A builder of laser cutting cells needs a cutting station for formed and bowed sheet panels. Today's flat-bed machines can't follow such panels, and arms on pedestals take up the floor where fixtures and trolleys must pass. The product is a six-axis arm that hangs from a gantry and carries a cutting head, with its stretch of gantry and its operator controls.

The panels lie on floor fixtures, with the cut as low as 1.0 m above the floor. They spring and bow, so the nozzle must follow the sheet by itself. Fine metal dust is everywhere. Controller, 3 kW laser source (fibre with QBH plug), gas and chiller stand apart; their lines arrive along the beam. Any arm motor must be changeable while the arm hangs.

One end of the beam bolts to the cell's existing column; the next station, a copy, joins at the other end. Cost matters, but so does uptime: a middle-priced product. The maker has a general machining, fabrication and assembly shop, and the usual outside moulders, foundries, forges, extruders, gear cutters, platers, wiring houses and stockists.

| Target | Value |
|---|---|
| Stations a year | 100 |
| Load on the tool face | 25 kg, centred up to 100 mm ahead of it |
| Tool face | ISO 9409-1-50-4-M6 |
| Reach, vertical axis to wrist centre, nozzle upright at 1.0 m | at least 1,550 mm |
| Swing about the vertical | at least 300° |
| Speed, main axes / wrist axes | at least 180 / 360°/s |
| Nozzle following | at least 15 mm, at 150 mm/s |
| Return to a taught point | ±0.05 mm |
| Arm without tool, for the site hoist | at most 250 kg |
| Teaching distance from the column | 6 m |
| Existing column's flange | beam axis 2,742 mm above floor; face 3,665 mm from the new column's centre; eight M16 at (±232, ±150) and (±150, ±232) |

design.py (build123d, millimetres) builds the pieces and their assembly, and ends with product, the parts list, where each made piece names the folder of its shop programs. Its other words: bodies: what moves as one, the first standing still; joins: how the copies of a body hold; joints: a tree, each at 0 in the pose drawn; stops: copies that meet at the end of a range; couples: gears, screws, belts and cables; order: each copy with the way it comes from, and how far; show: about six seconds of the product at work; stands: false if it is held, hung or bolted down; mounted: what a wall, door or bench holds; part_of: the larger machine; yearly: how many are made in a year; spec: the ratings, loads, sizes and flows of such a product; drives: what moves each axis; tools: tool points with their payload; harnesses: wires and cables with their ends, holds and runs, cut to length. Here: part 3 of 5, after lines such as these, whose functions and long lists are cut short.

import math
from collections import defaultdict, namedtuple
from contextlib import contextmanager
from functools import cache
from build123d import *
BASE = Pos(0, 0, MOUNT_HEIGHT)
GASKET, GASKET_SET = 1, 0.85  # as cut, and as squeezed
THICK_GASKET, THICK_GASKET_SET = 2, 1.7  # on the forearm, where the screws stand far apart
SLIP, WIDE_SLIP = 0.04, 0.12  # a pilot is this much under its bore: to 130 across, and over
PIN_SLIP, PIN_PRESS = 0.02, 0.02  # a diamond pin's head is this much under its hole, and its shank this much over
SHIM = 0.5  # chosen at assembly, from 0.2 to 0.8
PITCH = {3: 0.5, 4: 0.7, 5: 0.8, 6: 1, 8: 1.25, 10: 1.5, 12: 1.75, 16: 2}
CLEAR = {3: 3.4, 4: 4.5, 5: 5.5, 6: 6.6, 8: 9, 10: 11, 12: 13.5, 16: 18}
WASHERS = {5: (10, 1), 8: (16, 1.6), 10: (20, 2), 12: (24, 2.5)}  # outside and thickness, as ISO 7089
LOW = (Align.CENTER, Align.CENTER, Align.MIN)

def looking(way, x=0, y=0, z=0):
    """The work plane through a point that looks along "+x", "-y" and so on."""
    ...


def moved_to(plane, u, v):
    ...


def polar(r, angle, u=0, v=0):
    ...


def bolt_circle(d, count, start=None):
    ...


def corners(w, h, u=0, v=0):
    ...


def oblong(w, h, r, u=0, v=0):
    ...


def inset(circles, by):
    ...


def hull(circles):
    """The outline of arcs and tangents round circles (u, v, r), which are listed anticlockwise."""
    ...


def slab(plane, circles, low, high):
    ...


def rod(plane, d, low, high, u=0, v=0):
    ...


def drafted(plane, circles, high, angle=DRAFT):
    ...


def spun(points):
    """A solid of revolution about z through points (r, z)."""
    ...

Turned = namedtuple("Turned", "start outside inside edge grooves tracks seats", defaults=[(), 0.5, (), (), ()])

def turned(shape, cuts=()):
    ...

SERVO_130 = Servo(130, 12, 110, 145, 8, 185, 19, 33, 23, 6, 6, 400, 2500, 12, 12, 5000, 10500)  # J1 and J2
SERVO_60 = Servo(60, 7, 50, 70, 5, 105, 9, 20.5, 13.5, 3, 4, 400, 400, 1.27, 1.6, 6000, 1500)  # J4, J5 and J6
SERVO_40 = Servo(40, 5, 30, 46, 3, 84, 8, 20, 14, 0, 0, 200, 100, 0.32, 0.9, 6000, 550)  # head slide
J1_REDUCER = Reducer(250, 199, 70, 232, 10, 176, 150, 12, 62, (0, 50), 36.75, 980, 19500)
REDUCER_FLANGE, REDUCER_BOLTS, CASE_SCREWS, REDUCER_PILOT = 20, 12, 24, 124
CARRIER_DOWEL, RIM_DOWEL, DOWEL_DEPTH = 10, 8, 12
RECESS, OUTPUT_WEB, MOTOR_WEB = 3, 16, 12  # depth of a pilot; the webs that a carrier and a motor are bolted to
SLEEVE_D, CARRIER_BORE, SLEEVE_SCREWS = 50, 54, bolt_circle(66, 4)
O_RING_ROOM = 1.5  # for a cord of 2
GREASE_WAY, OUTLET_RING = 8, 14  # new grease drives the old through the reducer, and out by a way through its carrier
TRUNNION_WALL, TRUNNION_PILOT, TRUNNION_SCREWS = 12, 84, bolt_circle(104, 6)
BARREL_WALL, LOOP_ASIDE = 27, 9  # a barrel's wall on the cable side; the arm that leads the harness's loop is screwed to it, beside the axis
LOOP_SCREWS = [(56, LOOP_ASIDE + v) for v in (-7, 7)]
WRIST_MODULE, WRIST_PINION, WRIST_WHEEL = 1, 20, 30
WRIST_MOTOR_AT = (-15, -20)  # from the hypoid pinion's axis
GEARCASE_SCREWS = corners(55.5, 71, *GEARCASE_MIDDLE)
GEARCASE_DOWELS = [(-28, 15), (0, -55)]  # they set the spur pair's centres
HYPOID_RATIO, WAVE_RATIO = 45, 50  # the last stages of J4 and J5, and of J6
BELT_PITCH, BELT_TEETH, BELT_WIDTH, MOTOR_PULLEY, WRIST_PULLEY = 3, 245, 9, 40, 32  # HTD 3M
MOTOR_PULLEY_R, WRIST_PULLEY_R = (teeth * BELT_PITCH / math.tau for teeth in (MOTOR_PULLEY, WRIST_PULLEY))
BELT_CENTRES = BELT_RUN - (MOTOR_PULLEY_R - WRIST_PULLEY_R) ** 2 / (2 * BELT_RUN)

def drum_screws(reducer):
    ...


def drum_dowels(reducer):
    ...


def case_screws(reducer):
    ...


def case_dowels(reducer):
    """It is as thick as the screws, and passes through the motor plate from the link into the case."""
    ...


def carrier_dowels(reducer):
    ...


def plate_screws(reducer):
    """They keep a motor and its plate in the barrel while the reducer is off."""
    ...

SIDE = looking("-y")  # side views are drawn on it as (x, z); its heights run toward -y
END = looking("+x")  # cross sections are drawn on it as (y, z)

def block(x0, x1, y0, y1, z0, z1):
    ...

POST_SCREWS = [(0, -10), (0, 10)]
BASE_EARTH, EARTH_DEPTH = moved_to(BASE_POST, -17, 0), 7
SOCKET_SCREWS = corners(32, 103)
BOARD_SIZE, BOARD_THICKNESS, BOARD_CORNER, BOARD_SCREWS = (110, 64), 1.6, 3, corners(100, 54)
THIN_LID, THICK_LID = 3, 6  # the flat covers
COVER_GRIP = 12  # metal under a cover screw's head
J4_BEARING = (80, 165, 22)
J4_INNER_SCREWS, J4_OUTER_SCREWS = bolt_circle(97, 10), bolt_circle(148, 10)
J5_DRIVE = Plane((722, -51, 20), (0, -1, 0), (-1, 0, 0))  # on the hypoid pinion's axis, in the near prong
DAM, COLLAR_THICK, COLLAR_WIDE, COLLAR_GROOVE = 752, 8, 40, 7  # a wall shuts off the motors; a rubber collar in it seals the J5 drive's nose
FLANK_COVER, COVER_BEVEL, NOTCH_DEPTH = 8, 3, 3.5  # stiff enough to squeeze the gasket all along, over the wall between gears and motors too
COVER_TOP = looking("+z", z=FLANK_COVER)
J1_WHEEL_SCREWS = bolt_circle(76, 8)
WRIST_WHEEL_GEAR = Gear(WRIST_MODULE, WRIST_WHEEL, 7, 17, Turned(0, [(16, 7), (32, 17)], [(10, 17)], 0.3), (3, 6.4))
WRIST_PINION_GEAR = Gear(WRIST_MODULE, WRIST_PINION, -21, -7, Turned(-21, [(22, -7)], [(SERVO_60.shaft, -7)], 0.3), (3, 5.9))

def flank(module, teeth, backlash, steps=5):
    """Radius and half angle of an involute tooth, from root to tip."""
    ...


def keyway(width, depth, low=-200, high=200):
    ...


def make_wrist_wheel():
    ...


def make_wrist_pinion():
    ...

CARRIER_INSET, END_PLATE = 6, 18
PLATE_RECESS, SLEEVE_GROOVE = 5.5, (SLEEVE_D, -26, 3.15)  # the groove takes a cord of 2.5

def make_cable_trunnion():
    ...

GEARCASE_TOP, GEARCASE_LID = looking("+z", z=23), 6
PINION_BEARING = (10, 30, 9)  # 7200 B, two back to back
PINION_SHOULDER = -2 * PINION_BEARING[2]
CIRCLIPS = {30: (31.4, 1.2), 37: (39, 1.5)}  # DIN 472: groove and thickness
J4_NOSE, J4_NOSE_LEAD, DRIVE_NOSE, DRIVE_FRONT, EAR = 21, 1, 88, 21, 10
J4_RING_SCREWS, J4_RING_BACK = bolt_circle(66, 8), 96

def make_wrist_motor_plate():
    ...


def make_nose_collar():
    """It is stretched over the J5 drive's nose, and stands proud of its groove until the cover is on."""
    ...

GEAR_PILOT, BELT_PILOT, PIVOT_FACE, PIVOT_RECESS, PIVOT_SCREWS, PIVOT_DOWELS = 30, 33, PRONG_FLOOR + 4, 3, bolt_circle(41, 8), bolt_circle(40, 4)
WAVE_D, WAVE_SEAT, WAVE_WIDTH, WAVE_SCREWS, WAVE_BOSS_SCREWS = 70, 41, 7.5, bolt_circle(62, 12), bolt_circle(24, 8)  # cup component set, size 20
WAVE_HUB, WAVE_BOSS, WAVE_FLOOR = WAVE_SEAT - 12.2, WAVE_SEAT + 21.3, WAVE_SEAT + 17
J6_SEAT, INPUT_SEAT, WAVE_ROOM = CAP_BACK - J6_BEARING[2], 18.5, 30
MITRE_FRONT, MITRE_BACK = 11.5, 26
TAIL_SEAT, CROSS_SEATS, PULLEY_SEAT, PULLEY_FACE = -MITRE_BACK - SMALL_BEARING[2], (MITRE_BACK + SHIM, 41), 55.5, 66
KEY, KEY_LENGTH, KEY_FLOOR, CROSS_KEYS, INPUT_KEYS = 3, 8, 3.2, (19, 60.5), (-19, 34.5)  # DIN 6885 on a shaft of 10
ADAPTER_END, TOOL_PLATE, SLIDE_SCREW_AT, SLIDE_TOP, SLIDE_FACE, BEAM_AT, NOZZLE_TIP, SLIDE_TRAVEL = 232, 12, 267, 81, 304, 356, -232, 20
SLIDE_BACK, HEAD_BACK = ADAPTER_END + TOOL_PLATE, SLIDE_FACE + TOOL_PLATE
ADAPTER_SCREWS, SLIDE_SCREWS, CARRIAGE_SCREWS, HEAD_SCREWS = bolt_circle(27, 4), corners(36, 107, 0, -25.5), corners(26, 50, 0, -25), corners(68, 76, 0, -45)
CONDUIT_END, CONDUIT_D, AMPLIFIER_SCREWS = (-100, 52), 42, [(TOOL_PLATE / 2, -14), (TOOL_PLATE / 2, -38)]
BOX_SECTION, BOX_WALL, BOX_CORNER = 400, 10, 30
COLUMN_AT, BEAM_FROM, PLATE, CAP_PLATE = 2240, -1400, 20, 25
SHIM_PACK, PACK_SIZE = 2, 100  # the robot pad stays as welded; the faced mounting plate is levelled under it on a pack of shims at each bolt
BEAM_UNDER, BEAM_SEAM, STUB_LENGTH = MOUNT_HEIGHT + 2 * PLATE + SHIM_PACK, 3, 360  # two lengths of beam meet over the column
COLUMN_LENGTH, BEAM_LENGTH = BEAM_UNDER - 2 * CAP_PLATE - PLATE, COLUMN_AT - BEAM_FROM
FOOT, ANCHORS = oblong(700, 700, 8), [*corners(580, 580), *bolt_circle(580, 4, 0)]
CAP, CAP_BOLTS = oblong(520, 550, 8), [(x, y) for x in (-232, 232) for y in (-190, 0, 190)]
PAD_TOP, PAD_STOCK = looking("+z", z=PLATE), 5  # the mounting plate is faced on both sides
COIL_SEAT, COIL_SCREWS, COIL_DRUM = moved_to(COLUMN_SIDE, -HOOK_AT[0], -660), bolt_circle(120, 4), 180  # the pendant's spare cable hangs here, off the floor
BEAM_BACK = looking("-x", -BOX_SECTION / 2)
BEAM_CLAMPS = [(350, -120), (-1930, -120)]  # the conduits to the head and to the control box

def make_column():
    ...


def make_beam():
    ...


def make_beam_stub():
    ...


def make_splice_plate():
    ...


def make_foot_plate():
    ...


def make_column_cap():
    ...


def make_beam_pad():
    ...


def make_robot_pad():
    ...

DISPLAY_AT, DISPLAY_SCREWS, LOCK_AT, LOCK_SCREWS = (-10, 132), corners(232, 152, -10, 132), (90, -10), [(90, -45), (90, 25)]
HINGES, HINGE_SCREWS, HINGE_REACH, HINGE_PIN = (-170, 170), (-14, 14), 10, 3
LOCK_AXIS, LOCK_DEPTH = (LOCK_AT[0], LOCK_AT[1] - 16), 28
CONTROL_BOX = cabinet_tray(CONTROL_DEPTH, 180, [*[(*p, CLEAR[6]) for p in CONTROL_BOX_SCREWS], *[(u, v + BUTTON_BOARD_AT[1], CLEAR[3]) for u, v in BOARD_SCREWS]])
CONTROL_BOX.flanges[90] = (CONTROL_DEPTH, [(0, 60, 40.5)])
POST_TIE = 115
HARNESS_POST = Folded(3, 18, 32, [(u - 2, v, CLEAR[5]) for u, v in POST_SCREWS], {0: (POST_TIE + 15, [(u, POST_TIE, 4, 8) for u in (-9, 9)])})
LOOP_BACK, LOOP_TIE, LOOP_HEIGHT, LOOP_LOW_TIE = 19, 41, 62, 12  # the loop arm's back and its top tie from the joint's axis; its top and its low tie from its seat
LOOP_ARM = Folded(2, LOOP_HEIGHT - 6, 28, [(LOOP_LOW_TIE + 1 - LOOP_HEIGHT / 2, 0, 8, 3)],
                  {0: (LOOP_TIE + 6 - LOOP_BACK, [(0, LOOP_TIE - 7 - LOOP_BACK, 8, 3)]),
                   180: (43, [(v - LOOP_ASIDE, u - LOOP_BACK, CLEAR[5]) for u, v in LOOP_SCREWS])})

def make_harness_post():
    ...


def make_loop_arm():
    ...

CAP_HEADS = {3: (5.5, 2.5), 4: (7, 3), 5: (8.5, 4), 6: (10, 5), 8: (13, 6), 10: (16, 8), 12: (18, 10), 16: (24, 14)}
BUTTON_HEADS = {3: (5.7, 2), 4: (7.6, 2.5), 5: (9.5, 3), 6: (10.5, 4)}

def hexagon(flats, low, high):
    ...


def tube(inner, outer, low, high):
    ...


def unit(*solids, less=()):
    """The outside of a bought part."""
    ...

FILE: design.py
def pins(points, d, low, high, plane=Plane.XY):
    return [rod(plane, d, low, high, *p) for p in points]


def make_diamond_pin(d, length, head):
    """Its head bears on two lands, each a third as wide as the pin, and has room along x."""
    with BuildPart() as pin:
        with BuildSketch(Plane.XY.offset(length)):
            Circle((d - PIN_SLIP) / 2)
            Polygon((0.44 * d, 0), (0, 0.76 * d), (-0.44 * d, 0), (0, -0.76 * d), mode=Mode.INTERSECT)
        extrude(amount=-head)
        Cylinder((d + PIN_PRESS) / 2, length - head, align=LOW)
    return pin.part


def make_cap_screw(d, length):
    head, key = CAP_HEADS[d]
    return spun([(0, -length), (d / 2, -length), (d / 2, 0), (head / 2, 0), (head / 2, 0.9 * d), (head / 2 - 0.1 * d, d), (0, d)]) - hexagon(key, 0.45 * d, d)


def make_washer_screw(d, length):
    """A cap screw whose thread was rolled after its hardened washer went on; z = 0 is the washer's underside."""
    outside, thick = WASHERS[d]
    return unit(Pos(0, 0, thick) * make_cap_screw(d, length), tube(0, outside, 0, thick))


def make_button_screw(d, length):
    head, key = BUTTON_HEADS[d]
    shape = [(0, -length), (d / 2, -length), (d / 2, 0), (head / 2, 0), (head / 2, 0.08 * d), (0.42 * head, 0.3 * d), (0.24 * head, 0.55 * d), (0, 0.55 * d)]
    return spun(shape) - hexagon(key, 0.22 * d, d)


def make_hexagon_bolt():
    return unit(tube(0, 16, -50, 0), hexagon(24, 0, 10))


def make_floor_anchor():
    """Stud, washer and nut; what is set in the concrete is left off"""
    return unit(tube(0, 16, -PLATE, 22), tube(0, 30, 0, 3), hexagon(24, 3, 16))


def make_screw_plug():
    return unit(tube(0, 10, -8, 0), tube(0, 14, 0, 3), less=[hexagon(5, -2, 3)])


def make_shim_pack():
    """Its slot lies round the bolt at the origin, and opens to -x."""
    edge = 28
    return unit(slab(Plane.XY, oblong(PACK_SIZE, PACK_SIZE, 5, edge - PACK_SIZE / 2), 0, SHIM_PACK), less=[slab(Plane.XY, [(0, 0, 11), (-PACK_SIZE, 0, 11)], 0, SHIM_PACK)])


def make_eye_bolt(d):
    eye = 1.75 * d
    return unit(tube(0, d, -1.6 * d, 0), tube(0, 2.5 * d, 0, 0.7 * d), Solid.make_torus(eye, d / 2 - 0.1, looking("+x", z=eye + d / 2)))


HOOK_LENGTH, HOOK_WIRE = 60, 4  # between the middles of the wire


def hook_outline():
    """Two bows and the back, then the gate, which lies toward +x."""
    return (SIDE * hull([(0, -10, 10), (0, 8 - HOOK_LENGTH, 8)])).edges().sort_by(Axis.X)


def make_hook_gate():
    gap = hook_outline()[-1]
    return rod(Plane(gap @ 0, z_dir=gap % 0), 1.6, -1.5, gap.length + 1.5)


def make_snap_hook():
    path = Wire(hook_outline()[:-1])
    with BuildPart() as hook:
        with BuildSketch(Plane(path @ 0, z_dir=path % 0)):
            Circle(HOOK_WIRE / 2)
        sweep(path=path)
        add(make_hook_gate(), mode=Mode.SUBTRACT)
    return hook.part


SPRING_LENGTH = 115


def make_hanger_spring():
    loops = [Solid.make_torus(9, 1, looking("+x", z=z)) for z in (-9, 9 - SPRING_LENGTH)]
    return unit(tube(9, 13, 15 - SPRING_LENGTH, -15), *loops)


CLAMP_REACH = 42  # from its boss to the conduit's axis


def make_conduit_clamp():
    axis = looking("+y", z=-CLAMP_REACH)
    return unit(rod(axis, CONDUIT_D + 7, -10, 10), hexagon(13, -20, 0), block(-36, 36, -10, 10, -CLAMP_REACH - 3, 3 - CLAMP_REACH),
                *pins([(-30, 0), (30, 0)], 9, -CLAMP_REACH - 7, 7 - CLAMP_REACH), less=[rod(axis, CONDUIT_D, -11, 11), tube(0, 8, -15, 0)])


def make_conduit_gland():
    return unit(tube(0, 40, -20, 0), hexagon(50, 0, 8), tube(0, 50, 8, 34), less=[tube(0, 33, -21, 9), tube(0, CONDUIT_D, 8, 35)])


def make_key(width, length):
    return slab(looking("+x"), [(0, length / 2 - width / 2, width / 2), (0, width / 2 - length / 2, width / 2)], 0, width)


def make_circlip(bore):
    groove, thick = CIRCLIPS[bore]
    return unit(tube(bore - 4, groove, 0, thick), less=[block(0, bore, -3, 3, -1, 2)])


def make_shaft_nut():
    return unit(tube(10, 18, 0, 4), less=[Rot(0, 0, 90 * k) * block(7, 10, -1.5, 1.5, -1, 5) for k in range(4)])


LOW_MOUNT, TALL_MOUNT = 9, 38


def make_tie_mount(high):
    return unit(block(-11, 11, -8, 8, 0, high), less=[tube(0, 4.5, -1, 3), tube(0, 9, 2, high + 1), block(-12, 12, -2.5, 2.5, high - 4, high - 2)])


def make_tie_pad():
    return unit(block(-9.5, 9.5, -9.5, 9.5, 0, LOW_MOUNT), less=[block(-10, 10, -2.5, 2.5, LOW_MOUNT - 4, LOW_MOUNT - 2)])


def make_pillar():
    return unit(hexagon(5.5, 0, 8), tube(0, 3, -4, 0), less=[tube(0, 3, 2, 9)])


# ---------------------------------------------------------------- bought: bearings and seals
def race(bore, outside, width, share):
    """Where the two rings part: in a large bearing the rolling elements are a ridge on the inner ring."""
    r, ridge = (bore + share * (outside - bore)) / 2, min(width / 4, (outside - bore) / 8)
    return [(r, 0), *[(r, width / 2 - ridge), (r + ridge, width / 2), (r, width / 2 + ridge)] * (bore > 20), (r, width)]


def make_inner_ring(bore, outside, width, share=0.32):
    return spun([(bore / 2, 0), *race(bore, outside, width, share), (bore / 2, width)])


def make_outer_ring(bore, outside, width, share=0.32):
    track = [(r + 0.05, min(max(z, 0.3), width - 0.3)) for r, z in race(bore, outside, width, share)]
    land = (outside - 0.32 * (outside - bore)) / 2
    return spun([(outside / 2, 0), (land, 0), (land, 0.3), *track, (land, width - 0.3), (land, width), (outside / 2, width)])


def make_j4_inner_ring():
    return unit(make_inner_ring(*J4_BEARING, 0.45), less=pins(J4_INNER_SCREWS, CLEAR[5], -1, 23))


def make_j4_outer_ring():
    return unit(make_outer_ring(*J4_BEARING, 0.45), less=pins(J4_OUTER_SCREWS, CLEAR[5], -1, 23) + pins(J4_OUTER_SCREWS, 9.5, 16.5, 23))


def make_lip_seal(bore, outside, width):
    r, rim = bore / 2, outside / 2
    return spun([(rim, 0), (rim, width), (r + 1, width), (r, 2), (r + 1, 1), (r + 2.5, 1), (r + 2.5, width - 2), (rim - 1.5, width - 2), (rim - 1.5, 0)])


def make_narrow_seal(bore, outside, width):
    return unit(tube(bore, outside, 0, width), less=[tube(bore + 2, outside - 2, -1, width - 1.5)])


# ---------------------------------------------------------------- bought: servomotors (z = 0 is the flange, the shaft points to -z)
def servo_lengths(servo):
    """Where the winding and the brake end."""
    return round(0.62 * servo.length), round(0.82 * servo.length)


def octagon(flats, low, high):
    return Solid.extrude(Face(Wire.make_polygon([(*p, low) for p in bolt_circle(flats / math.cos(math.pi / 8), 8)])), (0, 0, high - low))


def socket_face(servo):
    """The face with the power and encoder sockets, and the part of the motor that bears it."""
    if servo is SERVO_40:
        return looking("-z", 0, 31, 56), "brake"
    if servo is SERVO_60:
        return looking("+z", 0, 36, 34), "stator"
    return looking("+x", round(0.31 * servo.square) + 6, 0, servo.length - 13), "encoder"


PLUGS = {"Mega-Fit 2x3": (oblong(18.8, 13.4, 0.3), 11.5), "Mini-Fit 2x3": (oblong(14.2, 10, 0.3), 9.5), "Micro-Fit 2x4": (oblong(13.3, 7.3, 0.3), 6.5)}  # their sockets' mouths and depths


def servo_plugs(servo):
    """The slide's motor stands in the cutting's dust: its plugs are screwed and sealed, and hang downward."""
    if servo is SERVO_40:
        return {"power": ("M12 power 6", (-9.5, 0)), "encoder": ("M12 8", (11, 0))}
    return {"power": ("Mega-Fit 2x3" if servo is SERVO_130 else "Mini-Fit 2x3", (-8, 0)), "encoder": ("Micro-Fit 2x4", (11, 0))}


def with_sockets(servo, part, *solids, less=()):
    face, bearer = socket_face(servo)
    if part != bearer:
        return unit(*solids, less=less)
    if servo is SERVO_40:
        return unit(*solids, slab(face, oblong(40, 24, 3), -13, 0), less=less)
    box = slab(face, oblong(38, 13 if servo is SERVO_60 else 17, 1), -16, 0)
    return unit(*solids, box, less=[*less, *(slab(moved_to(face, *at), PLUGS[plug][0], -PLUGS[plug][1], 1) for plug, at in servo_plugs(servo).values())])


def make_stator(servo):
    end, _ = servo_lengths(servo)
    flange = slab(Plane.XY, oblong(servo.square, servo.square, 1), 0, servo.flange) & tube(0, servo.circle + 2.4 * servo.screw, 0, servo.flange)
    return with_sockets(servo, "stator", flange, turned(Turned(-2.5, [(servo.pilot - SLIP, 1)])), octagon(servo.square, servo.flange, end),
                        less=[tube(0, servo.shaft + 3.1, -3, end), tube(0, servo.square / 2 + 1, servo.flange + 3, end - 4),
                              *pins(bolt_circle(servo.circle, 4), CLEAR[servo.screw], -1, servo.flange + 1)])


def make_brake(servo):
    start, end = servo_lengths(servo)
    return with_sockets(servo, "brake", octagon(servo.square, start, end), less=[tube(0, servo.shaft + 3.1, start, end), tube(0, 0.7 * servo.square, start, start + 6)])


def make_encoder(servo):
    _, start = servo_lengths(servo)
    r = round(0.31 * servo.square) if servo.square >= 100 else servo.square / 2 - 3
    return with_sockets(servo, "encoder", spun([(0, start), (r, start), (r, servo.length - 3), (r - 3, servo.length), (0, servo.length)]), less=[tube(0, r + 2, start, start + 7)])


def make_rotor(servo):
    winding, brake = servo_lengths(servo)
    shoulder = servo.seat - servo.reach
    key = [keyway(servo.key, servo.shaft / 2 + 0.4 * servo.key, 1 - servo.reach, shoulder - 1)] if servo.key else []
    return unit(tube(0, servo.shaft, -servo.reach, shoulder), tube(0, servo.shaft + 3, shoulder, brake + 3), *key,
                tube(0, servo.square / 2, servo.flange + 3.1, winding - 4.1),  # magnets
                tube(0, 0.7 * servo.square - 2, winding + 1, winding + 5),  # brake disc
                tube(0, 0.3 * servo.square, brake + 3, brake + 5),  # code disc
                less=[tube(0, servo.end, -servo.reach, 2.2 * servo.end - servo.reach)] if servo.end else [])


# ---------------------------------------------------------------- bought: reducers and gear sets
def carrier_outline(reducer, play=0):
    r = reducer.carrier / 2 - WIDE_SLIP / 2 + play
    return [(r, 6), (r, 12), (r + 4, 16), (r + 4, reducer.width - 16), (r, reducer.width - 12), (r, reducer.width - 5 + play)]


def make_reducer_case(reducer):
    seat, hollow = reducer.width, reducer is J1_REDUCER
    pilot = [(reducer.bore / 2 + 1, seat)] if hollow else [(reducer.bore / 2 + 1, seat + RECESS), (REDUCER_PILOT / 2 - SLIP / 2, seat + RECESS), (REDUCER_PILOT / 2 - SLIP / 2, seat)]
    rim, body = reducer.flange / 2 - WIDE_SLIP / 2, reducer.body / 2
    shape = [*carrier_outline(reducer, 0.05), (reducer.bore / 2 + 1, seat - 4.95), *pilot, (rim - 1, seat), (rim, seat - 1), (rim, seat - REDUCER_FLANGE), (body, seat - REDUCER_FLANGE), (body, 6)]
    return unit(spun(shape), less=[*pins(case_screws(reducer), CLEAR[reducer.screw], seat - REDUCER_FLANGE - 1, seat + 1),
                                   *pins(case_dowels(reducer) * (not hollow), reducer.screw, seat - REDUCER_FLANGE - 1, seat + 1),
                                   *pins([reducer.outlet] * hollow, GREASE_WAY, 0, seat)])


def make_reducer_carrier(reducer):
    r, way = reducer.bore / 2 + 0.05, CARRIER_BORE / 2 if reducer is J1_REDUCER else 8
    shape = [(way, 3), (way + 1, 0), (reducer.carrier / 2 - WIDE_SLIP / 2, 0), *carrier_outline(reducer), (r, reducer.width - 5), (r, 42.05), (r + 4, 42.05), (r + 4, 33.95), (way, 33.95)]
    return unit(spun(shape), less=[*pins(bolt_circle(reducer.output, REDUCER_BOLTS), reducer.bolt, -1, 22), *pins([reducer.outlet], GREASE_WAY, -1, reducer.width),
                                   *pins(carrier_dowels(reducer), CARRIER_DOWEL, -1, CARRIER_DOWEL + 1)])


def make_reducer_input(reducer):
    sun = [tube(0, reducer.bore + 8, 34, 42), tube(0, reducer.bore, 42, reducer.width + 2)]
    if reducer is J1_REDUCER:
        return unit(*sun, tube(0, 88, 71, 77), tube(0, reducer.bore - SLIP, 77, 82), less=[tube(0, CARRIER_BORE, 0, 90), *pins(J1_WHEEL_SCREWS, 5, 70.5, 78)])
    floor, mouth = reducer.width - 23, reducer.width + 2
    return unit(*sun, less=[spun([(0, floor), (9.5, floor), (9.5, mouth - 1), (10.5, mouth), (0, mouth)]), keyway(6, 12.3, floor)])


PINION_THREAD = (21.5, 16)  # M10 x 0.75


def make_hypoid_pinion(tip, heel, shank):
    shape = [(0, -tip), (6.5, -tip), (8, -heel), (shank / 2, -heel), (shank / 2, PINION_SHOULDER), (5, PINION_SHOULDER), (5, PINION_THREAD[0]), (0, PINION_THREAD[0])]
    return unit(spun(shape), less=[slab(looking("+x", KEY_FLOOR), [(0, 25, KEY / 2), (0, 5.5, KEY / 2)], 0, KEY)])


def toothed_rim(inner, outer, face, back):
    """The cone of a ring gear's teeth."""
    return [(inner / 2, face - 1), (outer / 2, face), (outer / 2, back)]


def make_j4_ring_gear():
    return unit(spun([(25, J4_RING_BACK), (25, 88), (48, 88), *toothed_rim(96, 128, 86.4, J4_RING_BACK)]), less=pins(J4_RING_SCREWS, CLEAR[5], 80, 97))


J5_RING_SEAT, J5_RING_HUB = PIVOT_FACE + SHIM, 64

def make_j5_ring_gear():
    pilot = [(9, 52), (12 - SLIP / 2, 52), (12 - SLIP / 2, J5_RING_SEAT)]
    shape = [(9, J5_RING_HUB), *pilot, (28, J5_RING_SEAT), (28, 62), (38, 62), *toothed_rim(76, 100, 59.4, 69), (25.5, 69), (25.5, J5_RING_HUB)]
    return unit(spun(shape), less=pins(PIVOT_SCREWS, CLEAR[4], 40, 70) + pins(PIVOT_DOWELS, 5, 40, 70))


MITRE_MODULE, MITRE_TEETH, MITRE_TOE, MITRE_BACKLASH = 1.5, 20, 0.68, 0.06  # the pair's play is 0.02 at the nozzle


def make_mitre_gear():
    """Its cone's apex is the origin."""
    pitch = MITRE_MODULE * MITRE_TEETH / 2
    side = flank(MITRE_MODULE, MITRE_TEETH * math.sqrt(2), MITRE_BACKLASH / 2, 3)
    side.insert(0, (side[0][0] - 1, side[0][1]))
    back = Plane((0, 0, 2 * pitch), (1, 0, -1), (1, 0, 1))
    heel = [back.from_local_coords(polar(r, s * a)) for s in (-1, 1) for r, a in side[::-s]]
    tooth = Solid.make_loft([Wire.make_polygon([p * size for p in heel]) for size in (1, MITRE_TOE)], ruled=True)
    blank = spun([(5, MITRE_FRONT), (9.5, MITRE_FRONT), (13.5, 16.3), (12.9, 17.2), (9.5, 17.2), (9.5, 23.5), (6.8, 23.5), (6.8, MITRE_BACK), (5, MITRE_BACK)])
    return unit(blank, *[Rot(0, 0, k * 360 / MITRE_TEETH) * tooth for k in range(MITRE_TEETH)], less=[keyway(KEY, 6.4)])


def make_circular_spline():
    """The strain wave set's fine teeth are drawn as smooth faces."""
    return unit(tube(50.9, WAVE_D - SLIP / 2, WAVE_SEAT - WAVE_WIDTH, WAVE_SEAT), less=pins(WAVE_SCREWS, 3.5, 0, WAVE_SEAT))


def make_flexspline():
    mouth, web = WAVE_SEAT - WAVE_WIDTH, WAVE_BOSS - 0.3
    return unit(spun([(8, WAVE_FLOOR), (16, WAVE_FLOOR), (16, web - 0.6), (22.5, web - 0.6), (24.3, web - 2.4), (24.3, mouth), (25.2, mouth), (25.2, WAVE_SEAT),
                      (24.9, WAVE_SEAT + 0.6), (24.9, web - 2.1), (22.8, web), (16, web), (16, WAVE_BOSS), (8, WAVE_BOSS)]), less=pins(WAVE_BOSS_SCREWS, CLEAR[5], WAVE_SEAT, J6_SEAT))


def make_wave_generator():
    return unit(tube(10, 21, WAVE_HUB, WAVE_SEAT), tube(10, 48.4, WAVE_SEAT - WAVE_WIDTH + 0.3, WAVE_SEAT), less=[keyway(KEY, 6.4), tube(39, 44.5, 0, WAVE_SEAT - WAVE_WIDTH / 2)])


BELT_BACK, BELT_LAND, BELT_TOOTH = 0.8, 0.38, [(-1, 0), (-0.45, 1.1), (0.45, 1.1), (1, 0)]  # from the pitch line; the round teeth are drawn with flats


def pulley_teeth(teeth, low, high):
    """A groove lies on +x."""
    pitch = teeth * BELT_PITCH / math.tau
    outline = [(*polar(pitch - BELT_LAND - 1.15 * deep, math.degrees((k * BELT_PITCH + 1.08 * along) / pitch)), low) for k in range(teeth) for along, deep in BELT_TOOTH]
    return Solid.extrude(Face(Wire.make_polygon(outline)), (0, 0, high - low))


def make_wrist_pulley():
    return unit(pulley_teeth(WRIST_PULLEY, PULLEY_SEAT, PULLEY_FACE), less=[tube(0, 10, 0, 70), keyway(KEY, 6.4)])


def make_motor_pulley():
    return unit(pulley_teeth(MOTOR_PULLEY, -21, -11), tube(20, 42, -22, -21), tube(0, 42, -11, -10), tube(0, 18, -10, -7), less=[tube(0, SERVO_60.shaft, -30, 0), keyway(KEY, 5.9)])


def on_belt(along, out):
    """A point so far along the pitch line from the tip of the wrist's pulley, and so far outside it."""
    lean = math.asin((MOTOR_PULLEY_R - WRIST_PULLEY_R) / BELT_CENTRES)
    run, past = BELT_CENTRES * math.cos(lean), abs(along) - WRIST_PULLEY_R * (math.pi / 2 - lean)
    share, angle = min(max(past / run, 0), 1), math.pi / 2 - lean + min(past, 0) / WRIST_PULLEY_R + max(past - run, 0) / MOTOR_PULLEY_R
    return polar(WRIST_PULLEY_R + share * (MOTOR_PULLEY_R - WRIST_PULLEY_R) + out, math.copysign(math.degrees(angle), along), -share * BELT_CENTRES)


def make_belt():
    teeth = range(-(BELT_TEETH // 2), BELT_TEETH // 2 + 1)
    inside = Wire.make_polygon([on_belt(k * BELT_PITCH + along, -BELT_LAND - deep) for k in teeth for along, deep in BELT_TOOTH])
    back = hull(inset([(0, 0, WRIST_PULLEY_R), (-BELT_CENTRES, 0, MOTOR_PULLEY_R)], -BELT_BACK))
    return unit(Solid.extrude(Face(back, [inside]), (0, 0, BELT_WIDTH)))


# ---------------------------------------------------------------- bought: slide and cutting head
def make_slide_base():
    axis = Plane((SLIDE_SCREW_AT, 0, 0))
    return unit(block(SLIDE_BACK, 290, -25, 25, -88, SLIDE_TOP),
                less=[block(SLIDE_BACK + 8, 295, -18, 18, -70, 20), block(256, 264, -21, 21, -70, 20), block(252, 295, -15, 15, 40, 72),
                      rod(axis, 8.1, -82, 41), rod(axis, SERVO_40.pilot, 71, 82), *pins(bolt_circle(SERVO_40.circle, 4), 3, 73, 82, axis),
                      *pins(SLIDE_SCREWS, 5, SLIDE_BACK - 1, SLIDE_BACK + 10, END)])


def make_slide_carriage():
    return unit(block(SLIDE_BACK + 8.05, SLIDE_FACE, -17.95, 17.95, -60, 10), block(256.05, 263.95, -20.95, 20.95, -60, 10),
                less=[rod(Plane.XY, 10.1, -61, 11, SLIDE_SCREW_AT), *pins(CARRIAGE_SCREWS, 5, SLIDE_FACE - 12, SLIDE_FACE + 1, END)])


def make_slide_screw():
    return unit(tube(0, 8, -81, 58), tube(0, 10, -69.95, 19.95))


COUPLING_SCREWS = [(0, 51), (0, 68)]


def make_slide_coupling():
    return unit(tube(8, 20, 44, 75), less=pins(COUPLING_SCREWS, 4, 0, 11, END))


def make_head_body():
    """The head's parts stand round the laser beam, z."""
    back = HEAD_BACK - BEAM_AT
    return unit(slab(Plane.XY, oblong(54, 54, 4), -132, 52), block(back, back + 8, -40, 40, -92, 2), block(back, 0, -24, 24, -90, 0),
                slab(Plane.XY, oblong(58, 60, 4), -76, -28), tube(0, 46, 66, 124), tube(0, 50, 86, 92), tube(0, 34, 124, 136), tube(0, 44, -142, -132), tube(0, 40, 52, 66),
                slab(SIDE, oblong(40, 44, 3, 0, -52), 29, 42), *pins(corners(28, 32, 0, -52), 5.5, 41, 43.5, SIDE),  # the focus lens's cooling block
                *pins([*corners(40, 30, 0, -108), *corners(40, 56, 0, 14)], 7, 26, 29, SIDE), less=pins(HEAD_SCREWS, CLEAR[5], back - 1, back + 9, END))


def make_focus_ring():
    return tube(40, 54, 52, 66)


def make_head_knob():
    return unit(tube(0, 26, 0, 9), tube(0, 14, 9, 13))


def make_glass_drawer():
    return unit(slab(Plane.XY, oblong(44, 18, 3), 0, 5), *pins([(-15, 0), (15, 0)], 8, 5, 10))


def make_sensor_cone():
    return spun([(0, -142), (19, -142), (19, -150), (16, -150), (12, -190), (10.5, -190), (10.5, -193), (11.5, -193), (10, -214), (0, -214)])


def make_nozzle():
    return spun([(1.5, -214), (8, -214), (8, -220), (2.5, NOZZLE_TIP), (0.75, NOZZLE_TIP)])


def make_fibre_plug():
    return unit(tube(0, 24, 136, 276), tube(0, 30, 168, 180), *pins([(-18, 0), (18, 0)], 6, 172, 276), rod(looking("+x", z=174), 8, -22, 22))


def make_fibre_boot():
    return unit(spun([(0, 276), (22, 276), (22, 345), (24, 350), (22, 372), (14, 378), (0, 378)]), rod(END, 14, 0, 34, 0, 362))


def make_amplifier():
    return unit(slab(SIDE, oblong(84, 46, 5, ADAPTER_END + 4, -26), 30, 62), less=pins([(ADAPTER_END + u, v) for u, v in AMPLIFIER_SCREWS], CLEAR[4], 29, 63, SIDE))


# ---------------------------------------------------------------- bought: controls
def make_push_button():
    return unit(tube(0, 22, -32, 0), spun([(0, 0), (15, 0), (15, 8), (12, 10), (12, 15), (10, 17), (0, 17)]))


def make_selector():
    return unit(tube(0, 22, -32, 0), spun([(0, 0), (24, 0), (24, 6), (20, 8), (19, 26), (0, 28)]))


def make_display():
    return unit(slab(Plane.XY, oblong(248, 168, 6, *DISPLAY_AT), 0, 9), slab(Plane.XY, oblong(214, 134, 3, *DISPLAY_AT), -40, 0), less=pins(DISPLAY_SCREWS, 4, -1, 8))


def make_keypad():
    keys = [(-88 + 29 * k, -46) for k in range(7)] + [(54 + 19 * i, -6 + 18 * j) for i in range(3) for j in range(4)]
    return unit(slab(Plane.XY, oblong(216, 138, 3), 0, 1), *[slab(Plane.XY, oblong(16, 14 if v > -20 else 26, 2, u, v), 1, 2) for u, v in keys],
                less=[slab(Plane.XY, oblong(118, 62, 1, -32, 22), -1, 2)])


def make_door_lock():
    return unit(slab(Plane.XY, oblong(28, 90, 6, *LOCK_AT), 0, 9), slab(Plane.XY, oblong(20, 52, 2, *LOCK_AT), -LOCK_DEPTH, 0),
                less=[*pins(LOCK_SCREWS, 4, -1, 8), rod(Plane.XY, 12.1, -LOCK_DEPTH - 1, 10, *LOCK_AXIS)])


CAM_FRONT = -LOCK_DEPTH - 0.05
CAM_BACK = CAM_FRONT - 4


def make_lock_spindle():
    return unit(tube(0, 12, CAM_FRONT, 10), tube(0, 16, 9.05, 11), block(-4, 4, -4, 4, CAM_BACK, CAM_FRONT), less=[block(-1, 1, -4, 4, 0, 12), tube(0, 4, CAM_BACK, CAM_BACK + 10)])


def make_lock_cam():
    """Its tip and flanks are bevelled, to ride up behind the keeper and draw the door onto its gasket."""
    bevel = spun([(38, CAM_FRONT), (46, CAM_FRONT - 2), (46, CAM_FRONT + 1), (38, CAM_FRONT + 1)])
    ramps = [Pos(0, 3 * side, CAM_FRONT) * Rot(-15 * side, 0, 0) * block(16, 46, -10, 10, 0, 5) for side in (1, -1)]
    return unit(slab(Plane.XY, [(34, 0, 11), (0, 0, 11)], CAM_BACK, CAM_FRONT), less=[block(-4, 4, -4, 4, CAM_BACK, CAM_FRONT), bevel, *ramps])


def hinge_leaf(side, *knuckles):
    """side: -1 on the box, 1 on the door; knuckles: from y to y."""
    axis = looking("+y", z=HINGE_PIN)
    solids = [solid for ends in knuckles for solid in (rod(axis, 5.8, *ends), block(*sorted((0, 4 * side)), *ends, 0, 1.5))]
    return unit(block(*sorted((3.2 * side, 17 * side)), -22, 22, 0, 1.5), *solids, *[rod(axis, 3, -9, 9)] * (side < 0),
                less=[*pins([(side * HINGE_REACH, v) for v in HINGE_SCREWS], 3.8, -1, 2), *[rod(axis, 3.1, -9, 9)] * (side > 0)])


def make_box_leaf():
    return hinge_leaf(-1, (-22, -8), (8, 22))


def make_door_leaf():
    return hinge_leaf(1, (-7.95, 7.95))


def make_pendant():
    """It hangs by its bail, whose strap lies on z = 0."""
    with BuildPart() as pendant:
        extrude(END.offset(-14) * Face(hull([(70, -48, 26), (-70, -48, 26), (-46, -345, 30), (46, -345, 30)])), 56)
        fillet(pendant.edges().filter_by(Plane.YZ), 8)
        add([block(5, 23, -52, 52, 0, 3), *pins([(14, -48), (14, 48)], 5, -30, 0), rod(Plane.XY, 20, -400, -370, 14, -40)])
        add([slab(END, oblong(124, 100, 4, 0, -130), 40, 50), slab(END, oblong(104, 150, 4, 0, -272), 40, 50)], mode=Mode.SUBTRACT)
    return pendant.part


def make_pendant_keys():
    return unit(slab(END, oblong(104, 150, 4, 0, -272), 40, 42), *[block(42, 44, u - 7, u + 7, v - 7, v + 7) for u in range(-40, 41, 20) for v in range(-332, -211, 20)])


def make_cable_holder():
    """A flanged drum, open in front, where its screws are reached."""
    r, rim = COIL_DRUM / 2, COIL_DRUM / 2 + 25
    return unit(spun([(0, 0), (rim, 0), (rim, 2), (r, 2), (r, 88), (rim, 88), (rim, 90), (r - 2, 90), (r - 2, 2), (0, 2)]), less=pins(COIL_SCREWS, CLEAR[5], -1, 3))


def make_socket_housing():
    return unit(slab(Plane.XY, oblong(44, 114, 5), 0, 4), slab(Plane.XY, oblong(43, 93, 4), 4, 28), slab(Plane.XY, oblong(33, 80, 6), -8, 0),
                less=[*pins(SOCKET_SCREWS, CLEAR[4], -1, 5), slab(Plane.XY, oblong(35, 85, 2), 16, 29)])


def make_socket_hood():
    return unit(drafted(Plane.XY.offset(28), oblong(43, 93, 6), 46, 3), slab(Plane.XY, oblong(35, 85, 2), 16, 28), hexagon(27, 74, 92))


# ---------------------------------------------------------------- parts list and order of assembly
# The arm is built standing, then turned over and hung; the order here builds it as it hangs
# Cap screws are class 12.9, and those of the main joints bear on hardened washers where they meet aluminium: M5 at 9 kN, M6 at 13, M8 at 24, M10 at 38, M12 at 55.
# The arm's and the tool's screws go in with medium thread locker, which also seals the tapped holes that run through a wall.
# Metal faces that close a housing without a gasket or O-ring take liquid flange sealant, which isn't drawn
# Bearing rings and dowels that are joined by "press" at their nominal size have transition fits (k5, m6 in H7)
YELLOW, AMBER, SLATE, GREY, PALE = "#f2d200 paint", "#f0b800 paint", "#2f3d47 paint", "#8d979c paint", "#cdd5d8 paint"
PIECES, SHAPES, PLACES, BODIES, JOINS, ORDER = {}, {}, defaultdict(list), defaultdict(list, frame=[]), [], []
JOINTS, COUPLES, DRIVES, MOTORS, steps = [], [], [], {}, [ORDER]
X, Y, Z = Vector(1, 0, 0), Vector(0, 1, 0), Vector(0, 0, 1)


def xyz(vector):
    return [round(n, 4) for n in Vector(vector)]


def point(frame, *at):
    return xyz((frame * Pos(*at)).position)


def way(frame, direction=Z):
    return (frame * Pos(direction)).position - frame.position


def made(name, shape, material, finish, **facts):
    PIECES[name], SHAPES[name] = {"folder": name.lower().replace(" ", "_"), "material": material, "finish": finish, **facts}, shape
    return name


def bought(name, shape, sold_as, **facts):
    PIECES[name], SHAPES[name] = {"bought": sold_as, **facts}, shape
    return name


def threads(points, d, start, end, plane=Plane.XY, male=False, pitch=None):
    return [{"male": male, "d": d, "pitch": pitch or PITCH[d], "from": point(plane.location, *p, start), "to": point(plane.location, *p, end)} for p in points]


def copy(piece, body, place):
    PLACES[piece].append(place)
    BODIES[body].append(f"{piece}-{len(PLACES[piece])}")
    return BODIES[body][-1]


def step(names, *moves):
    """One step of the order; the moves lead from the pieces' place outward."""
    course = {"path": [xyz(move) for move in moves]} if len(moves) > 1 else {"from": xyz(moves[0].normalized()), "travel": round(moves[0].length)} if moves else {}
    steps[-1].append({"put": list(names), **course})
    return names


def put(piece, body, place, *moves, **joins):
    name = step([copy(piece, body, place)], *moves)[0]
    JOINS.extend([name, other, how] for how, other in joins.items())
    return name


@contextmanager
def group(name, *moves):
    """What is put inside is built aside, and then brought in as one."""
    steps.append([])
    yield
    built = steps.pop()
    steps[-1].append({"group": name, "steps": built})
    step(["@" + name], *moves)


def screws(d, length, body, frame, plane, points, lift=0, button=False, out=None, washers=False):
    """Screws whose heads, or their washers, bear lift above the plane; out: their moves, where the straight way is shut."""
    if button:
        piece = bought(f"Button screw M{d}x{length}", lambda: make_button_screw(d, length), f"ISO7380 M{d}x{length}")
    elif washers:
        outside, thick = WASHERS[d]
        piece = bought(f"Screw with washer M{d}x{length}", lambda: make_washer_screw(d, length),
                       f"socket cap screw M{d}x{length}, class 12.9, with captive hardened washer {outside} x {thick}",
                       material="steel", finish="blackened steel", threads=threads([(0, 0)], d, 0, thick - length, male=True))
    else:
        piece = bought(f"Screw M{d}x{length}", lambda: make_cap_screw(d, length), f"ISO4762 M{d}x{length} 12.9", finish="blackened steel")
    seat = frame * plane.location
    return step([copy(piece, body, seat * Pos(*p, lift)) for p in points], *(out or [way(seat) * (length + 10)]))


def end_screw(d, body, seat):
    """A large washer and a screw that keep a hub on its shaft."""
    outer, thick, standard = {4: (12, 1, "ISO 7093"), 6: (22, 2, "ISO 7094")}[d]
    put(bought(f"End washer M{d}", lambda: tube(CLEAR[d], outer, 0, thick), f"large washer {standard} M{d}", material="steel", finish="zinc steel"), body, seat, way(seat) * 30)
    screws(d, 2 * d, body, seat, Plane.XY, [(0, 0)], thick, button=True)


def plugs(body, frame, plane, points=((0, 0),)):
    piece = bought("Screw plug", make_screw_plug, "screw plug with collar M10", material="steel", finish="zinc steel", threads=threads([(0, 0)], 10, 0, -8, male=True))
    step([copy(piece, body, frame * plane.location * Pos(*p)) for p in points], way(frame * plane.location) * 30)


def dowels(body, seat, points, host, d=6, length=16, sunk=None, out=None):
    """Half of each lies under the seat, or as much as is sunk."""
    piece = bought(f"Dowel {d}x{length}", lambda: tube(0, d, 0, length), f"ISO2338 {d}x{length}")
    names = step([copy(piece, body, seat * Pos(*p, -(sunk or length / 2))) for p in points], out or way(seat) * (length + 14))
    JOINS.extend([name, host, "press"] for name in names)
    return names


def diamond_pin(body, seat, at, host, d=6, length=16, sunk=None, out=None, mate=(0, 0)):
    """It clocks a piece about its mate, a pilot or a round dowel, and leaves the distance between the two free."""
    sunk = sunk or length / 2
    piece = bought(f"Diamond pin {d}x{length}", lambda: make_diamond_pin(d, length, length - sunk), f"straight diamond locating pin {d} x {length}, hardened, shank p6, head f7", material="hardened steel", finish="ground steel")
    toward = math.degrees(math.atan2(mate[1] - at[1], mate[0] - at[0]))
    put(piece, body, seat * Pos(*at, -sunk) * Rot(0, 0, toward), out or way(seat) * (length + 14), press=host)


def dowel_pair(body, seat, points, host, *size):
    dowels(body, seat, points[:1], host, *size)
    diamond_pin(body, seat, points[1], host, *size, mate=points[0])


def keys(body, shaft, spots):
    piece = bought("Key 3x8", lambda: make_key(KEY, KEY_LENGTH), "parallel key DIN 6885 A 3 x 3 x 8", material="steel", finish="steel")
    step([copy(piece, body, shaft * Pos(KEY_FLOOR, 0, at)) for at in spots], way(shaft, X) * 20)


def circlip(bore, body, place, move):
    sold_as = f"internal circlip DIN 472 {bore} x {CIRCLIPS[bore][1]}"
    put(bought(f"Circlip {bore}", lambda: make_circlip(bore), sold_as, material="spring steel", finish="blackened steel", flexible=True), body, place, move)


def bearing(label, sold_as, size, place, inner_body, outer_body, move, housing=None, share=0.32):
    """Both rings in one step; gives the inner ring's name."""
    facts = {} if sold_as.startswith("BEARING") else {"material": "bearing steel", "finish": "ground steel"}
    inner = copy(bought(f"{label} inner ring", lambda: make_inner_ring(*size, share), sold_as, **facts), inner_body, place)
    outer = copy(bought(f"{label} outer ring", lambda: make_outer_ring(*size, share), sold_as, **facts), outer_body, place)
    step([inner, outer], move)
    JOINS.append([outer, housing, "press"])
    return inner


def lip_seal(size, body, place, move, housing, rubber="NBR", form="A"):
    """form AS has a dust lip too, which isn't drawn"""
    name = "x".join(map(str, size))
    return put(bought(f"Lip seal {name}", lambda: make_lip_seal(*size), f"rotary shaft seal {name}, type {form}, {rubber}", material=f"rubber {rubber}", finish="black rubber"), body, place, move, press=housing)


def narrow_seal(label, size, body, place, move, housing):
    sold_as = "narrow rotary lip seal {:.0f} x {} x {} NBR".format(*size)
    put(bought(label, lambda: make_narrow_seal(*size), sold_as, material=NBR, finish="black rubber"), body, place, move, press=housing)


def o_ring(bore, cord, body, place, move, seat):
    """Drawn as sold, before it is squeezed."""
    put(bought(f"O-ring {bore}x{cord}", lambda: Solid.make_torus((bore + cord) / 2, cord / 2), f"ORING {bore}x{cord}"), body, place, move, press=seat)


def shim(inner, outer, body, place, move):
    piece = bought(f"Shim {inner}x{outer}", lambda: tube(inner + 0.1, outer - 0.1, 0, SHIM), f"bearing shim ring {inner} x {outer}, in steps of 0.02", material="steel", finish="steel")
    put(piece, body, place, move)


def earth_nut(body, face, *moves, lift=1):
    """lift: the ring terminal under it."""
    put(bought("Nut M5", lambda: unit(hexagon(8, 0, 4.7), less=[tube(0, 5, -1, 5)]), "ISO4032 M5"), body, face * Pos(0, 0, lift), *moves)


def earth_stud(body, seat):
    """A stud on bare metal; gives its name, and the face of its lock nut that the ring terminal lies on."""
    name = put(bought("Earth stud", lambda: tube(0, 5, -20, 0), "ROD M5x20"), body, seat * Pos(0, 0, 20 - EARTH_DEPTH), way(seat) * 320)
    earth_nut(body, seat, way(seat) * 320, lift=0)
    return name, seat * Pos(0, 0, 4.7)


def hinge(name, on, moves, frame, axis=Z, **more):
    JOINTS.append({"name": name, "type": "hinge", "on": on, "moves": moves, "at": xyz(frame.position), "axis": [round(n, 7) for n in way(frame, axis)], **more})


def couple(follows, drive, ratio, follower, driver, **more):
    COUPLES.append({"follows": follows, "drive": drive, "ratio": ratio, "between": [follower, driver], **more})


def motor(axis, servo, body, place, clocked=0):
    """A servomotor with its brake and encoder; the rotor is a body of its own."""
    rated = round(servo.watts / servo.torque * 60 / math.tau, -2)
    sold_as = (f"AC servo motor {servo.square} flange, {servo.volts} V {servo.amps} A {servo.watts} W, {servo.torque} N m at {rated:.0f} rpm, {servo.top} rpm at most, "
               "with shaft seal, 24 V holding brake and absolute encoder")
    end = {"threads": threads([(0, 0)], servo.end, -servo.reach, 2.2 * servo.end - servo.reach)} if servo.end else {}
    parts = [("stator", make_stator, 0.52, "black paint", {}), ("rotor", make_rotor, 0.26, "steel", end),
             ("brake", make_brake, 0.18, "black paint", {}), ("encoder", make_encoder, 0.04, "black plastic" if servo is SERVO_40 else "#c0281e plastic", {})]
    names = step([copy(bought(f"Servo {servo.square} {part}", lambda shape=shape: shape(servo), sold_as, material="steel", finish=finish, grams=round(share * servo.grams), **more),
                       *((f"{axis} rotor", place * Rot(0, 0, clocked)) if part == "rotor" else (body, place))) for part, shape, share, finish, more in parts])
    hinge(f"{axis} rotor", body, f"{axis} rotor", place)
    MOTORS[axis] = servo, names, place
    return names


def motor_screws(servo, length, body, place):
    screws(servo.screw, length, body, place, Plane.XY, bolt_circle(servo.circle, 4), servo.flange)


def drive(axis, ratio, efficiency, peak, speed, most=math.inf, **more):
    """Rated is what the motor gives through its gearing, or the most that the reducer bears; peak is the controller's limit."""
    rated = math.floor(min(MOTORS[axis][0].torque * ratio * efficiency, most))
    DRIVES.append({"joint": axis, "by": MOTORS[axis][1][:2], "rated": rated, "peak": peak, "speed": speed, "brake": True, **more})


def reducer_unit(axis, reducer, place, output, bodies, *moves):
    """Case, carrier and input gear of a cycloidal reducer, each on its body."""
    hollow = reducer is J1_REDUCER
    sold_as = f"{'hollow ' * hollow}cycloidal reducer with main bearings and output seal, {reducer.flange} across, {reducer.ratio} to 1, {reducer.rated} N m"
    parts = [("case", make_reducer_case, 0.4 * reducer.grams - 400, {}),
             ("carrier", make_reducer_carrier, 0.6 * reducer.grams, {"threads": threads(bolt_circle(reducer.output, REDUCER_BOLTS), reducer.bolt, 0, 22)}),
             ("input", make_reducer_input, 400, {"threads": threads(J1_WHEEL_SCREWS, 5, 77, 71)} if hollow else {})]
    return step([copy(bought(f"{axis} reducer {part}", lambda shape=shape: shape(reducer), sold_as, material="steel", finish="steel", grams=round(grams), **more),
                      body, output if part == "carrier" else place) for (part, shape, grams, more), body in zip(parts, bodies)], *moves)


def barrel_bearing(link, body, fork, near):
    """The bearing and seal on a barrel's cable side."""
    inner = bearing("Barrel bearing", "thin section ball bearing 80 x 100 x 10, sealed", (80, 100, 10), near * Pos(0, 0, -22), fork, body, way(near) * 60, link)
    lip_seal((80, 100, 10), body, near * Pos(0, 0, -11), way(near) * 60, link)
    return inner


def pitch_joint(axis, reducer, servo, plates, links, place, trunnion_seat, arm_seat, far_end, ring, turn, case_screw, plate_screw, case_dowel):
    """J2 or J3: the motor lies in the link's barrel, the reducer in the fork's drum, and a hollow trunnion carries the other side.

    With the link in a sling, end plate, reducer and motor come out through the drum.
    links: body and casting of the link, then of the fork. Gives the places of the two ties on the loop arm.
    """
    (body, barrel), (fork, drum) = links
    out, pad = way(place) * -400, place * Pos(0, 0, reducer.width + MOTOR_WEB) * Rot(0, 0, turn)
    output = Location(place.position, trunnion_seat.orientation)  # clocked with the fork
    put(made("Cable trunnion", make_cable_trunnion, "steel C45", "blackened steel"), fork, trunnion_seat, way(trunnion_seat) * 120, press=ring)
    screws(6, 20, fork, trunnion_seat, Plane.XY, TRUNNION_SCREWS, 8)
    arm = put(made("Loop arm", make_loop_arm, "steel DC01", "zinc steel"), body, arm_seat * Pos(LOOP_BACK, LOOP_ASIDE, (LOOP_ARM.thickness - LOOP_HEIGHT) / 2) * Rot(0, 90, 0),
              way(arm_seat, X) * -25, out * 1.5)
    screws(5, 12, body, arm_seat, Plane.XY, LOOP_SCREWS, LOOP_ARM.thickness, out=[out])
    diamond_pin(body, far_end * Pos(0, 0, -RECESS), *case_dowels(reducer), barrel, reducer.screw, case_dowel, DOWEL_DEPTH, out)
    with group(f"{axis} motor", out):
        motor(axis, servo, body, pad, -turn)
        put(made(f"{axis} motor plate", plates[0], "aluminium 6061-T6", "aluminium"), body, place, out)
        motor_screws(servo, 20, body, pad)
    back = looking("-z")
    screws(5, plate_screw, body, place, back, plate_screws(reducer), -reducer.width - PLATE_RECESS, out=[out])
    _, carrier, sun = reducer_unit(axis, reducer, place, output, (body, fork, f"{axis} rotor"), out)  # its input gear is turned by hand to meet the motor's key
    screws(reducer.screw, case_screw, body, place, back, case_screws(reducer), REDUCER_FLANGE - reducer.width, out=[out])
    dowel_pair(fork, output * back.offset(CARRIER_INSET).location, drum_dowels(reducer), drum, RIM_DOWEL, 2 * DOWEL_DEPTH)
    with group(f"{axis} end plate", out):
        plate = put(made(f"{axis} end plate", plates[1], "aluminium 6061-T6", YELLOW), fork, output)
        diamond_pin(fork, output, *carrier_dowels(reducer), plate, CARRIER_DOWEL, 2 * CARRIER_DOWEL)
        for bore, at in ((26, (0, 0)), (OUTLET_RING, reducer.outlet)):
            o_ring(bore, 2, fork, output * Pos(*at, -O_RING_ROOM / 2), way(place) * 20, plate)
    screws(reducer.bolt, 35, fork, output, back, bolt_circle(reducer.output, REDUCER_BOLTS), END_PLATE, washers=True)
    screws(8, 30, fork, output, back, drum_screws(reducer), END_PLATE, washers=True)
    plugs(fork, output, back.offset(END_PLATE), [(0, 0), reducer.outlet])
    couple(f"{axis} rotor", axis, -reducer.ratio, sun, carrier, unit=True)
    ties = looking("-z", LOOP_TIE, LOOP_ASIDE, -LOOP_HEIGHT).location * Rot(0, 0, 10), looking("-x", LOOP_BACK, 0, -LOOP_LOW_TIE).location * Rot(0, 0, 20)
    return [(arm, arm_seat * tie) for tie in ties]


def hypoid_set(axis):
    """Pinion and ring are bought as one lapped pair and run in the arm's own bearings; their teeth are drawn as smooth cones"""
    return {"sold_as": f"hypoid reducer gear set for {axis}, lapped pair, {HYPOID_RATIO} to 1", "material": "hardened steel", "finish": "steel"}


def pinion_drive(axis, shape, body, place):
    """Motor, spur pair and hypoid pinion in their removable housing; gives the pinion's name.

    A shim behind the bearings sets the pinion's mounting distance, and one under the ring gear the backlash.
    """
    long, shaft, back = axis == "J5", f"{axis} pinion", way(place) * 60
    housing = put(made(f"{axis} drive housing", shape, "aluminium 6061-T6", "aluminium"), body, place)
    shim(25, 30, body, place * Pos(0, 0, PINION_SHOULDER - SHIM), back)
    sold_as = "angular contact ball bearing 7200 B, 10 x 30 x 9, 40 degrees, 7 kN, ground for light preload back to back"
    rings = [bearing("Bearing 7200", sold_as, PINION_BEARING, place * Pos(0, 0, z), shaft, body, back, housing) for z in (PINION_SHOULDER, PINION_SHOULDER / 2)]
    shim(25, 30, body, place, back)  # leaves the outer rings no end play
    circlip(30, body, place * Pos(0, 0, SHIM), back)
    if long:
        put(bought("Needle bearing", lambda: tube(12.04, 16, 0, 10), "drawn cup needle bearing HK1210", material="bearing steel", finish="steel"),
            body, place * Pos(0, 0, -DRIVE_NOSE), -back, press=housing)
        put(made("Nose collar", make_nose_collar, NBR, "black rubber"), body, place * Pos(0, 0, J5_DRIVE.origin.X - DAM - COLLAR_THICK / 2), back * -1.5, press=housing)
    sizes, fine = (109, 97, 12) if long else (45, 27, 14), {"pitch": 0.75}
    pinion = put(bought(f"{axis} hypoid pinion", lambda: make_hypoid_pinion(*sizes), **hypoid_set(axis), threads=threads([(0, 0)], 10, *PINION_THREAD, male=True, **fine)), shaft, place, back * -2)
    JOINS.extend([pinion, ring, "press"] for ring in rings)
    wheel = put(made("Wrist wheel", make_wrist_wheel, "case-hardening steel 16MnCr5", "steel"), shaft, place, back)
    put(bought("Key 3x12", lambda: make_key(KEY, 12), "parallel key DIN 6885 A 3 x 3 x 12", material="steel", finish="steel"), shaft, place * Pos(KEY_FLOOR, 0, 10), back)
    put(bought("Shaft nut", make_shaft_nut, "slotted bearing lock nut KM0, M10 x 0.75", material="steel", finish="steel", threads=threads([(0, 0)], 10, 0, 4, **fine)),
        shaft, place * Pos(0, 0, WRIST_WHEEL_GEAR.high), back)  # it draws the inner rings together, which preloads the pair
    dowel_pair(body, place * GEARCASE_TOP.location, GEARCASE_DOWELS, housing, 4, 12)
    pad = place * GEARCASE_TOP.location * Pos(*WRIST_MOTOR_AT, GEARCASE_LID)
    toward = math.degrees(math.atan2(*WRIST_MOTOR_AT[::-1]))
    clocked = toward + 180 + 180 / WRIST_PINION + toward * WRIST_WHEEL / WRIST_PINION
    with group(f"{axis} motor", back):
        motor(axis, SERVO_60, body, pad, clocked)
        put(made("Wrist motor plate", make_wrist_motor_plate, "mild steel S235", "zinc steel"), body, place * GEARCASE_TOP.location, -back)
        motor_screws(SERVO_60, 12, body, pad)
        spur = put(made("Wrist pinion", make_wrist_pinion, "case-hardening steel 16MnCr5", "steel"), f"{axis} rotor", pad * Rot(0, 0, clocked), -back)
        end_screw(4, f"{axis} rotor", pad * looking("-z", z=WRIST_PINION_GEAR.low).location)
    if long:
        screws(4, 16, body, place, GEARCASE_TOP, GEARCASE_SCREWS, GEARCASE_LID)
    hinge(shaft, body, shaft, place)
    couple(f"{axis} rotor", shaft, -WRIST_WHEEL / WRIST_PINION, spur, wheel)
    return pinion


def sealed_cover(piece, seal, body, place, seat, *moves, squeeze=GASKET - GASKET_SET):
    """The gaskets are cut from self-adhesive sheet and stay on their covers, which are fitted overhead. seat: the face that is shut."""
    with group(f"{piece} {len(PLACES[piece]) + 1} with gasket", *moves):
        cover = put(piece, body, place)
        put(seal, body, seat * Pos(0, 0, -squeeze / 2), way(seat) * -20, glue=cover)


def domed_cover(piece, seal, body, frame, rim, points):
    seat, frame = frame * rim.location, frame * Pos(rim.z_dir * GASKET_SET)
    sealed_cover(piece, seal, body, frame, seat, way(seat) * 90)
    screws(6, 25, body, frame, rim, points, COVER_GRIP)
    return frame


def flat_cover(piece, seal, body, seat, d, points, *moves, thickness=THIN_LID):
    """piece, seal: name and shape of each."""
    sealed_cover(made(*piece, SHEET, YELLOW), made(*seal, NBR, "black rubber"), body, seat * Pos(0, 0, GASKET_SET), seat, *moves)
    screws(d, 10 if thickness == THIN_LID else 12, body, seat, Plane.XY, points, GASKET_SET + thickness, button=True)


def notched_cover(piece, seal, seat, points):
    sealed_cover(made(*piece, SHEET, YELLOW), made(*seal, NBR, "black rubber"), "forearm", seat * Pos(0, 0, THICK_GASKET_SET), seat, way(seat) * 40, squeeze=THICK_GASKET - THICK_GASKET_SET)
    screws(4, 16, "forearm", seat, COVER_TOP, points, THICK_GASKET_SET - NOTCH_DEPTH)


def tie_pad(body, seat, sheet, *moves):
    """A self-adhesive tie mount, for thin sheet."""
    piece = bought("Tie pad", make_tie_pad, f"self-adhesive cable tie mount 19 x 19 x {LOW_MOUNT}", material="PA6", finish="white plastic")
    return put(piece, body, seat, *(moves or [way(seat) * 60]), glue=sheet), seat * Pos(0, 0, LOW_MOUNT)


def tie_mount(body, seat, *moves, high=LOW_MOUNT):
    """Gives its name, and the face that the harness lies on, along y."""
    piece = bought(f"Tie mount {high}", lambda: make_tie_mount(high), f"screw-fixed cable tie mount 22 x 16 x {high}", material="PA6", finish="white plastic")
    name = put(piece, body, seat, *(moves or [way(seat) * 60]))
    screws(4, 8, body, seat, Plane.XY, [(0, 0)], 2, button=True, out=moves or [way(seat) * 60])
    return name, seat * Pos(0, 0, high)


def harness_post(body, seat):
    name = put(made("Harness post", make_harness_post, "mild steel S235", "zinc steel"), body, seat * Pos(2, 0, 0), way(seat) * 320)
    screws(5, 12, body, seat, Plane.XY, POST_SCREWS, HARNESS_POST.thickness, out=[way(seat) * 320])
    return name, seat * looking("+x", 2 + HARNESS_POST.w / 2 + 2 * HARNESS_POST.thickness, 0, POST_TIE).location


def board(name, shape, seat, nuts=False):
    pillar = bought("Pillar M3x8", make_pillar, "hexagon standoff M3 x 8, male and female", material="brass", finish="brass",
                    threads=threads([(0, 0)], 3, 0, -4, male=True) + threads([(0, 0)], 3, 8, 2))
    step([copy(pillar, "frame", seat * Pos(*p)) for p in BOARD_SCREWS], way(seat) * 140)
    if nuts:
        nut = bought("Nut M3", lambda: unit(hexagon(5.5, 0, 2.4), less=[tube(0, 3, -1, 3)]), "ISO4032 M3")
        step([copy(nut, "frame", seat * Pos(*p, -CONTROL_BOX.thickness - 2.4)) for p in BOARD_SCREWS], way(seat) * -20)
    put(made(name, shape, "FR4", "green plastic"), "frame", seat * Pos(0, 0, 8), way(seat) * 140)
    screws(3, 6, "frame", seat, Plane.XY, BOARD_SCREWS, 9.6, button=True)


A356, S235, SHEET, NBR = "aluminium A356", "mild steel S235", "aluminium 5052-H32", "rubber NBR"  # a foundry also heat-treats the A356 castings to T6
STAINLESS, ALLOY = "stainless steel 304", "alloy steel 42CrMo4"
UNDER = looking("-z")

# gantry
COLUMN, BEAM = Pos(0, COLUMN_AT, PLATE), Pos(0, 0, BEAM_UNDER + BOX_SECTION / 2)
FLOOR = Pos(0, COLUMN_AT, 0)
foot = put(made("Foot plate", make_foot_plate, S235, AMBER), "frame", FLOOR)
column = put(made("Column", make_column, S235, AMBER), "frame", COLUMN, Z * 50, weld=foot)  # MAG fillet welds
put(made("Column cap", make_column_cap, S235, AMBER), "frame", COLUMN * Pos(0, 0, COLUMN_LENGTH), Z * 50, weld=column)

anchor = bought("Floor anchor", make_floor_anchor, "wedge anchor M16 with nut and washer", material="steel", finish=AMBER)
anchors = step([copy(anchor, "frame", COLUMN * Pos(*p)) for p in ANCHORS], Z * 50)
with group("beam", Z * 100):
    beam = put(made("Beam", make_beam, S235, AMBER, threads=threads(BEAM_CLAMPS, 8, 0, -BOX_WALL, BEAM_BACK)), "frame", BEAM)
    beam_pad = put(made("Beam pad", make_beam_pad, S235, AMBER), "frame", FLOOR * Pos(0, 0, BEAM_UNDER - CAP_PLATE), Z * -50, weld=beam)
    put(made("Beam stub", make_beam_stub, S235, AMBER), "frame", BEAM * Pos(0, COLUMN_AT + BEAM_SEAM), Y * 50, weld=beam_pad)  # the next station's beam, cut short here
    splice = put(made("Splice plate", make_splice_plate, S235, AMBER), "frame", BEAM * looking("-y", y=BEAM_FROM).location, Y * -50, weld=beam)
    put(made("Robot pad", make_robot_pad, S235, "dark grey paint"), "frame", BASE * PAD_TOP.offset(SHIM_PACK).location, Z * -50, weld=beam)
bolt = bought("Bolt M16x50", make_hexagon_bolt, "ISO4017 M16x50", finish=AMBER)
step([copy(bolt, "frame", COLUMN * Pos(*p, COLUMN_LENGTH) * UNDER.location) for p in CAP_BOLTS], Z * -60)
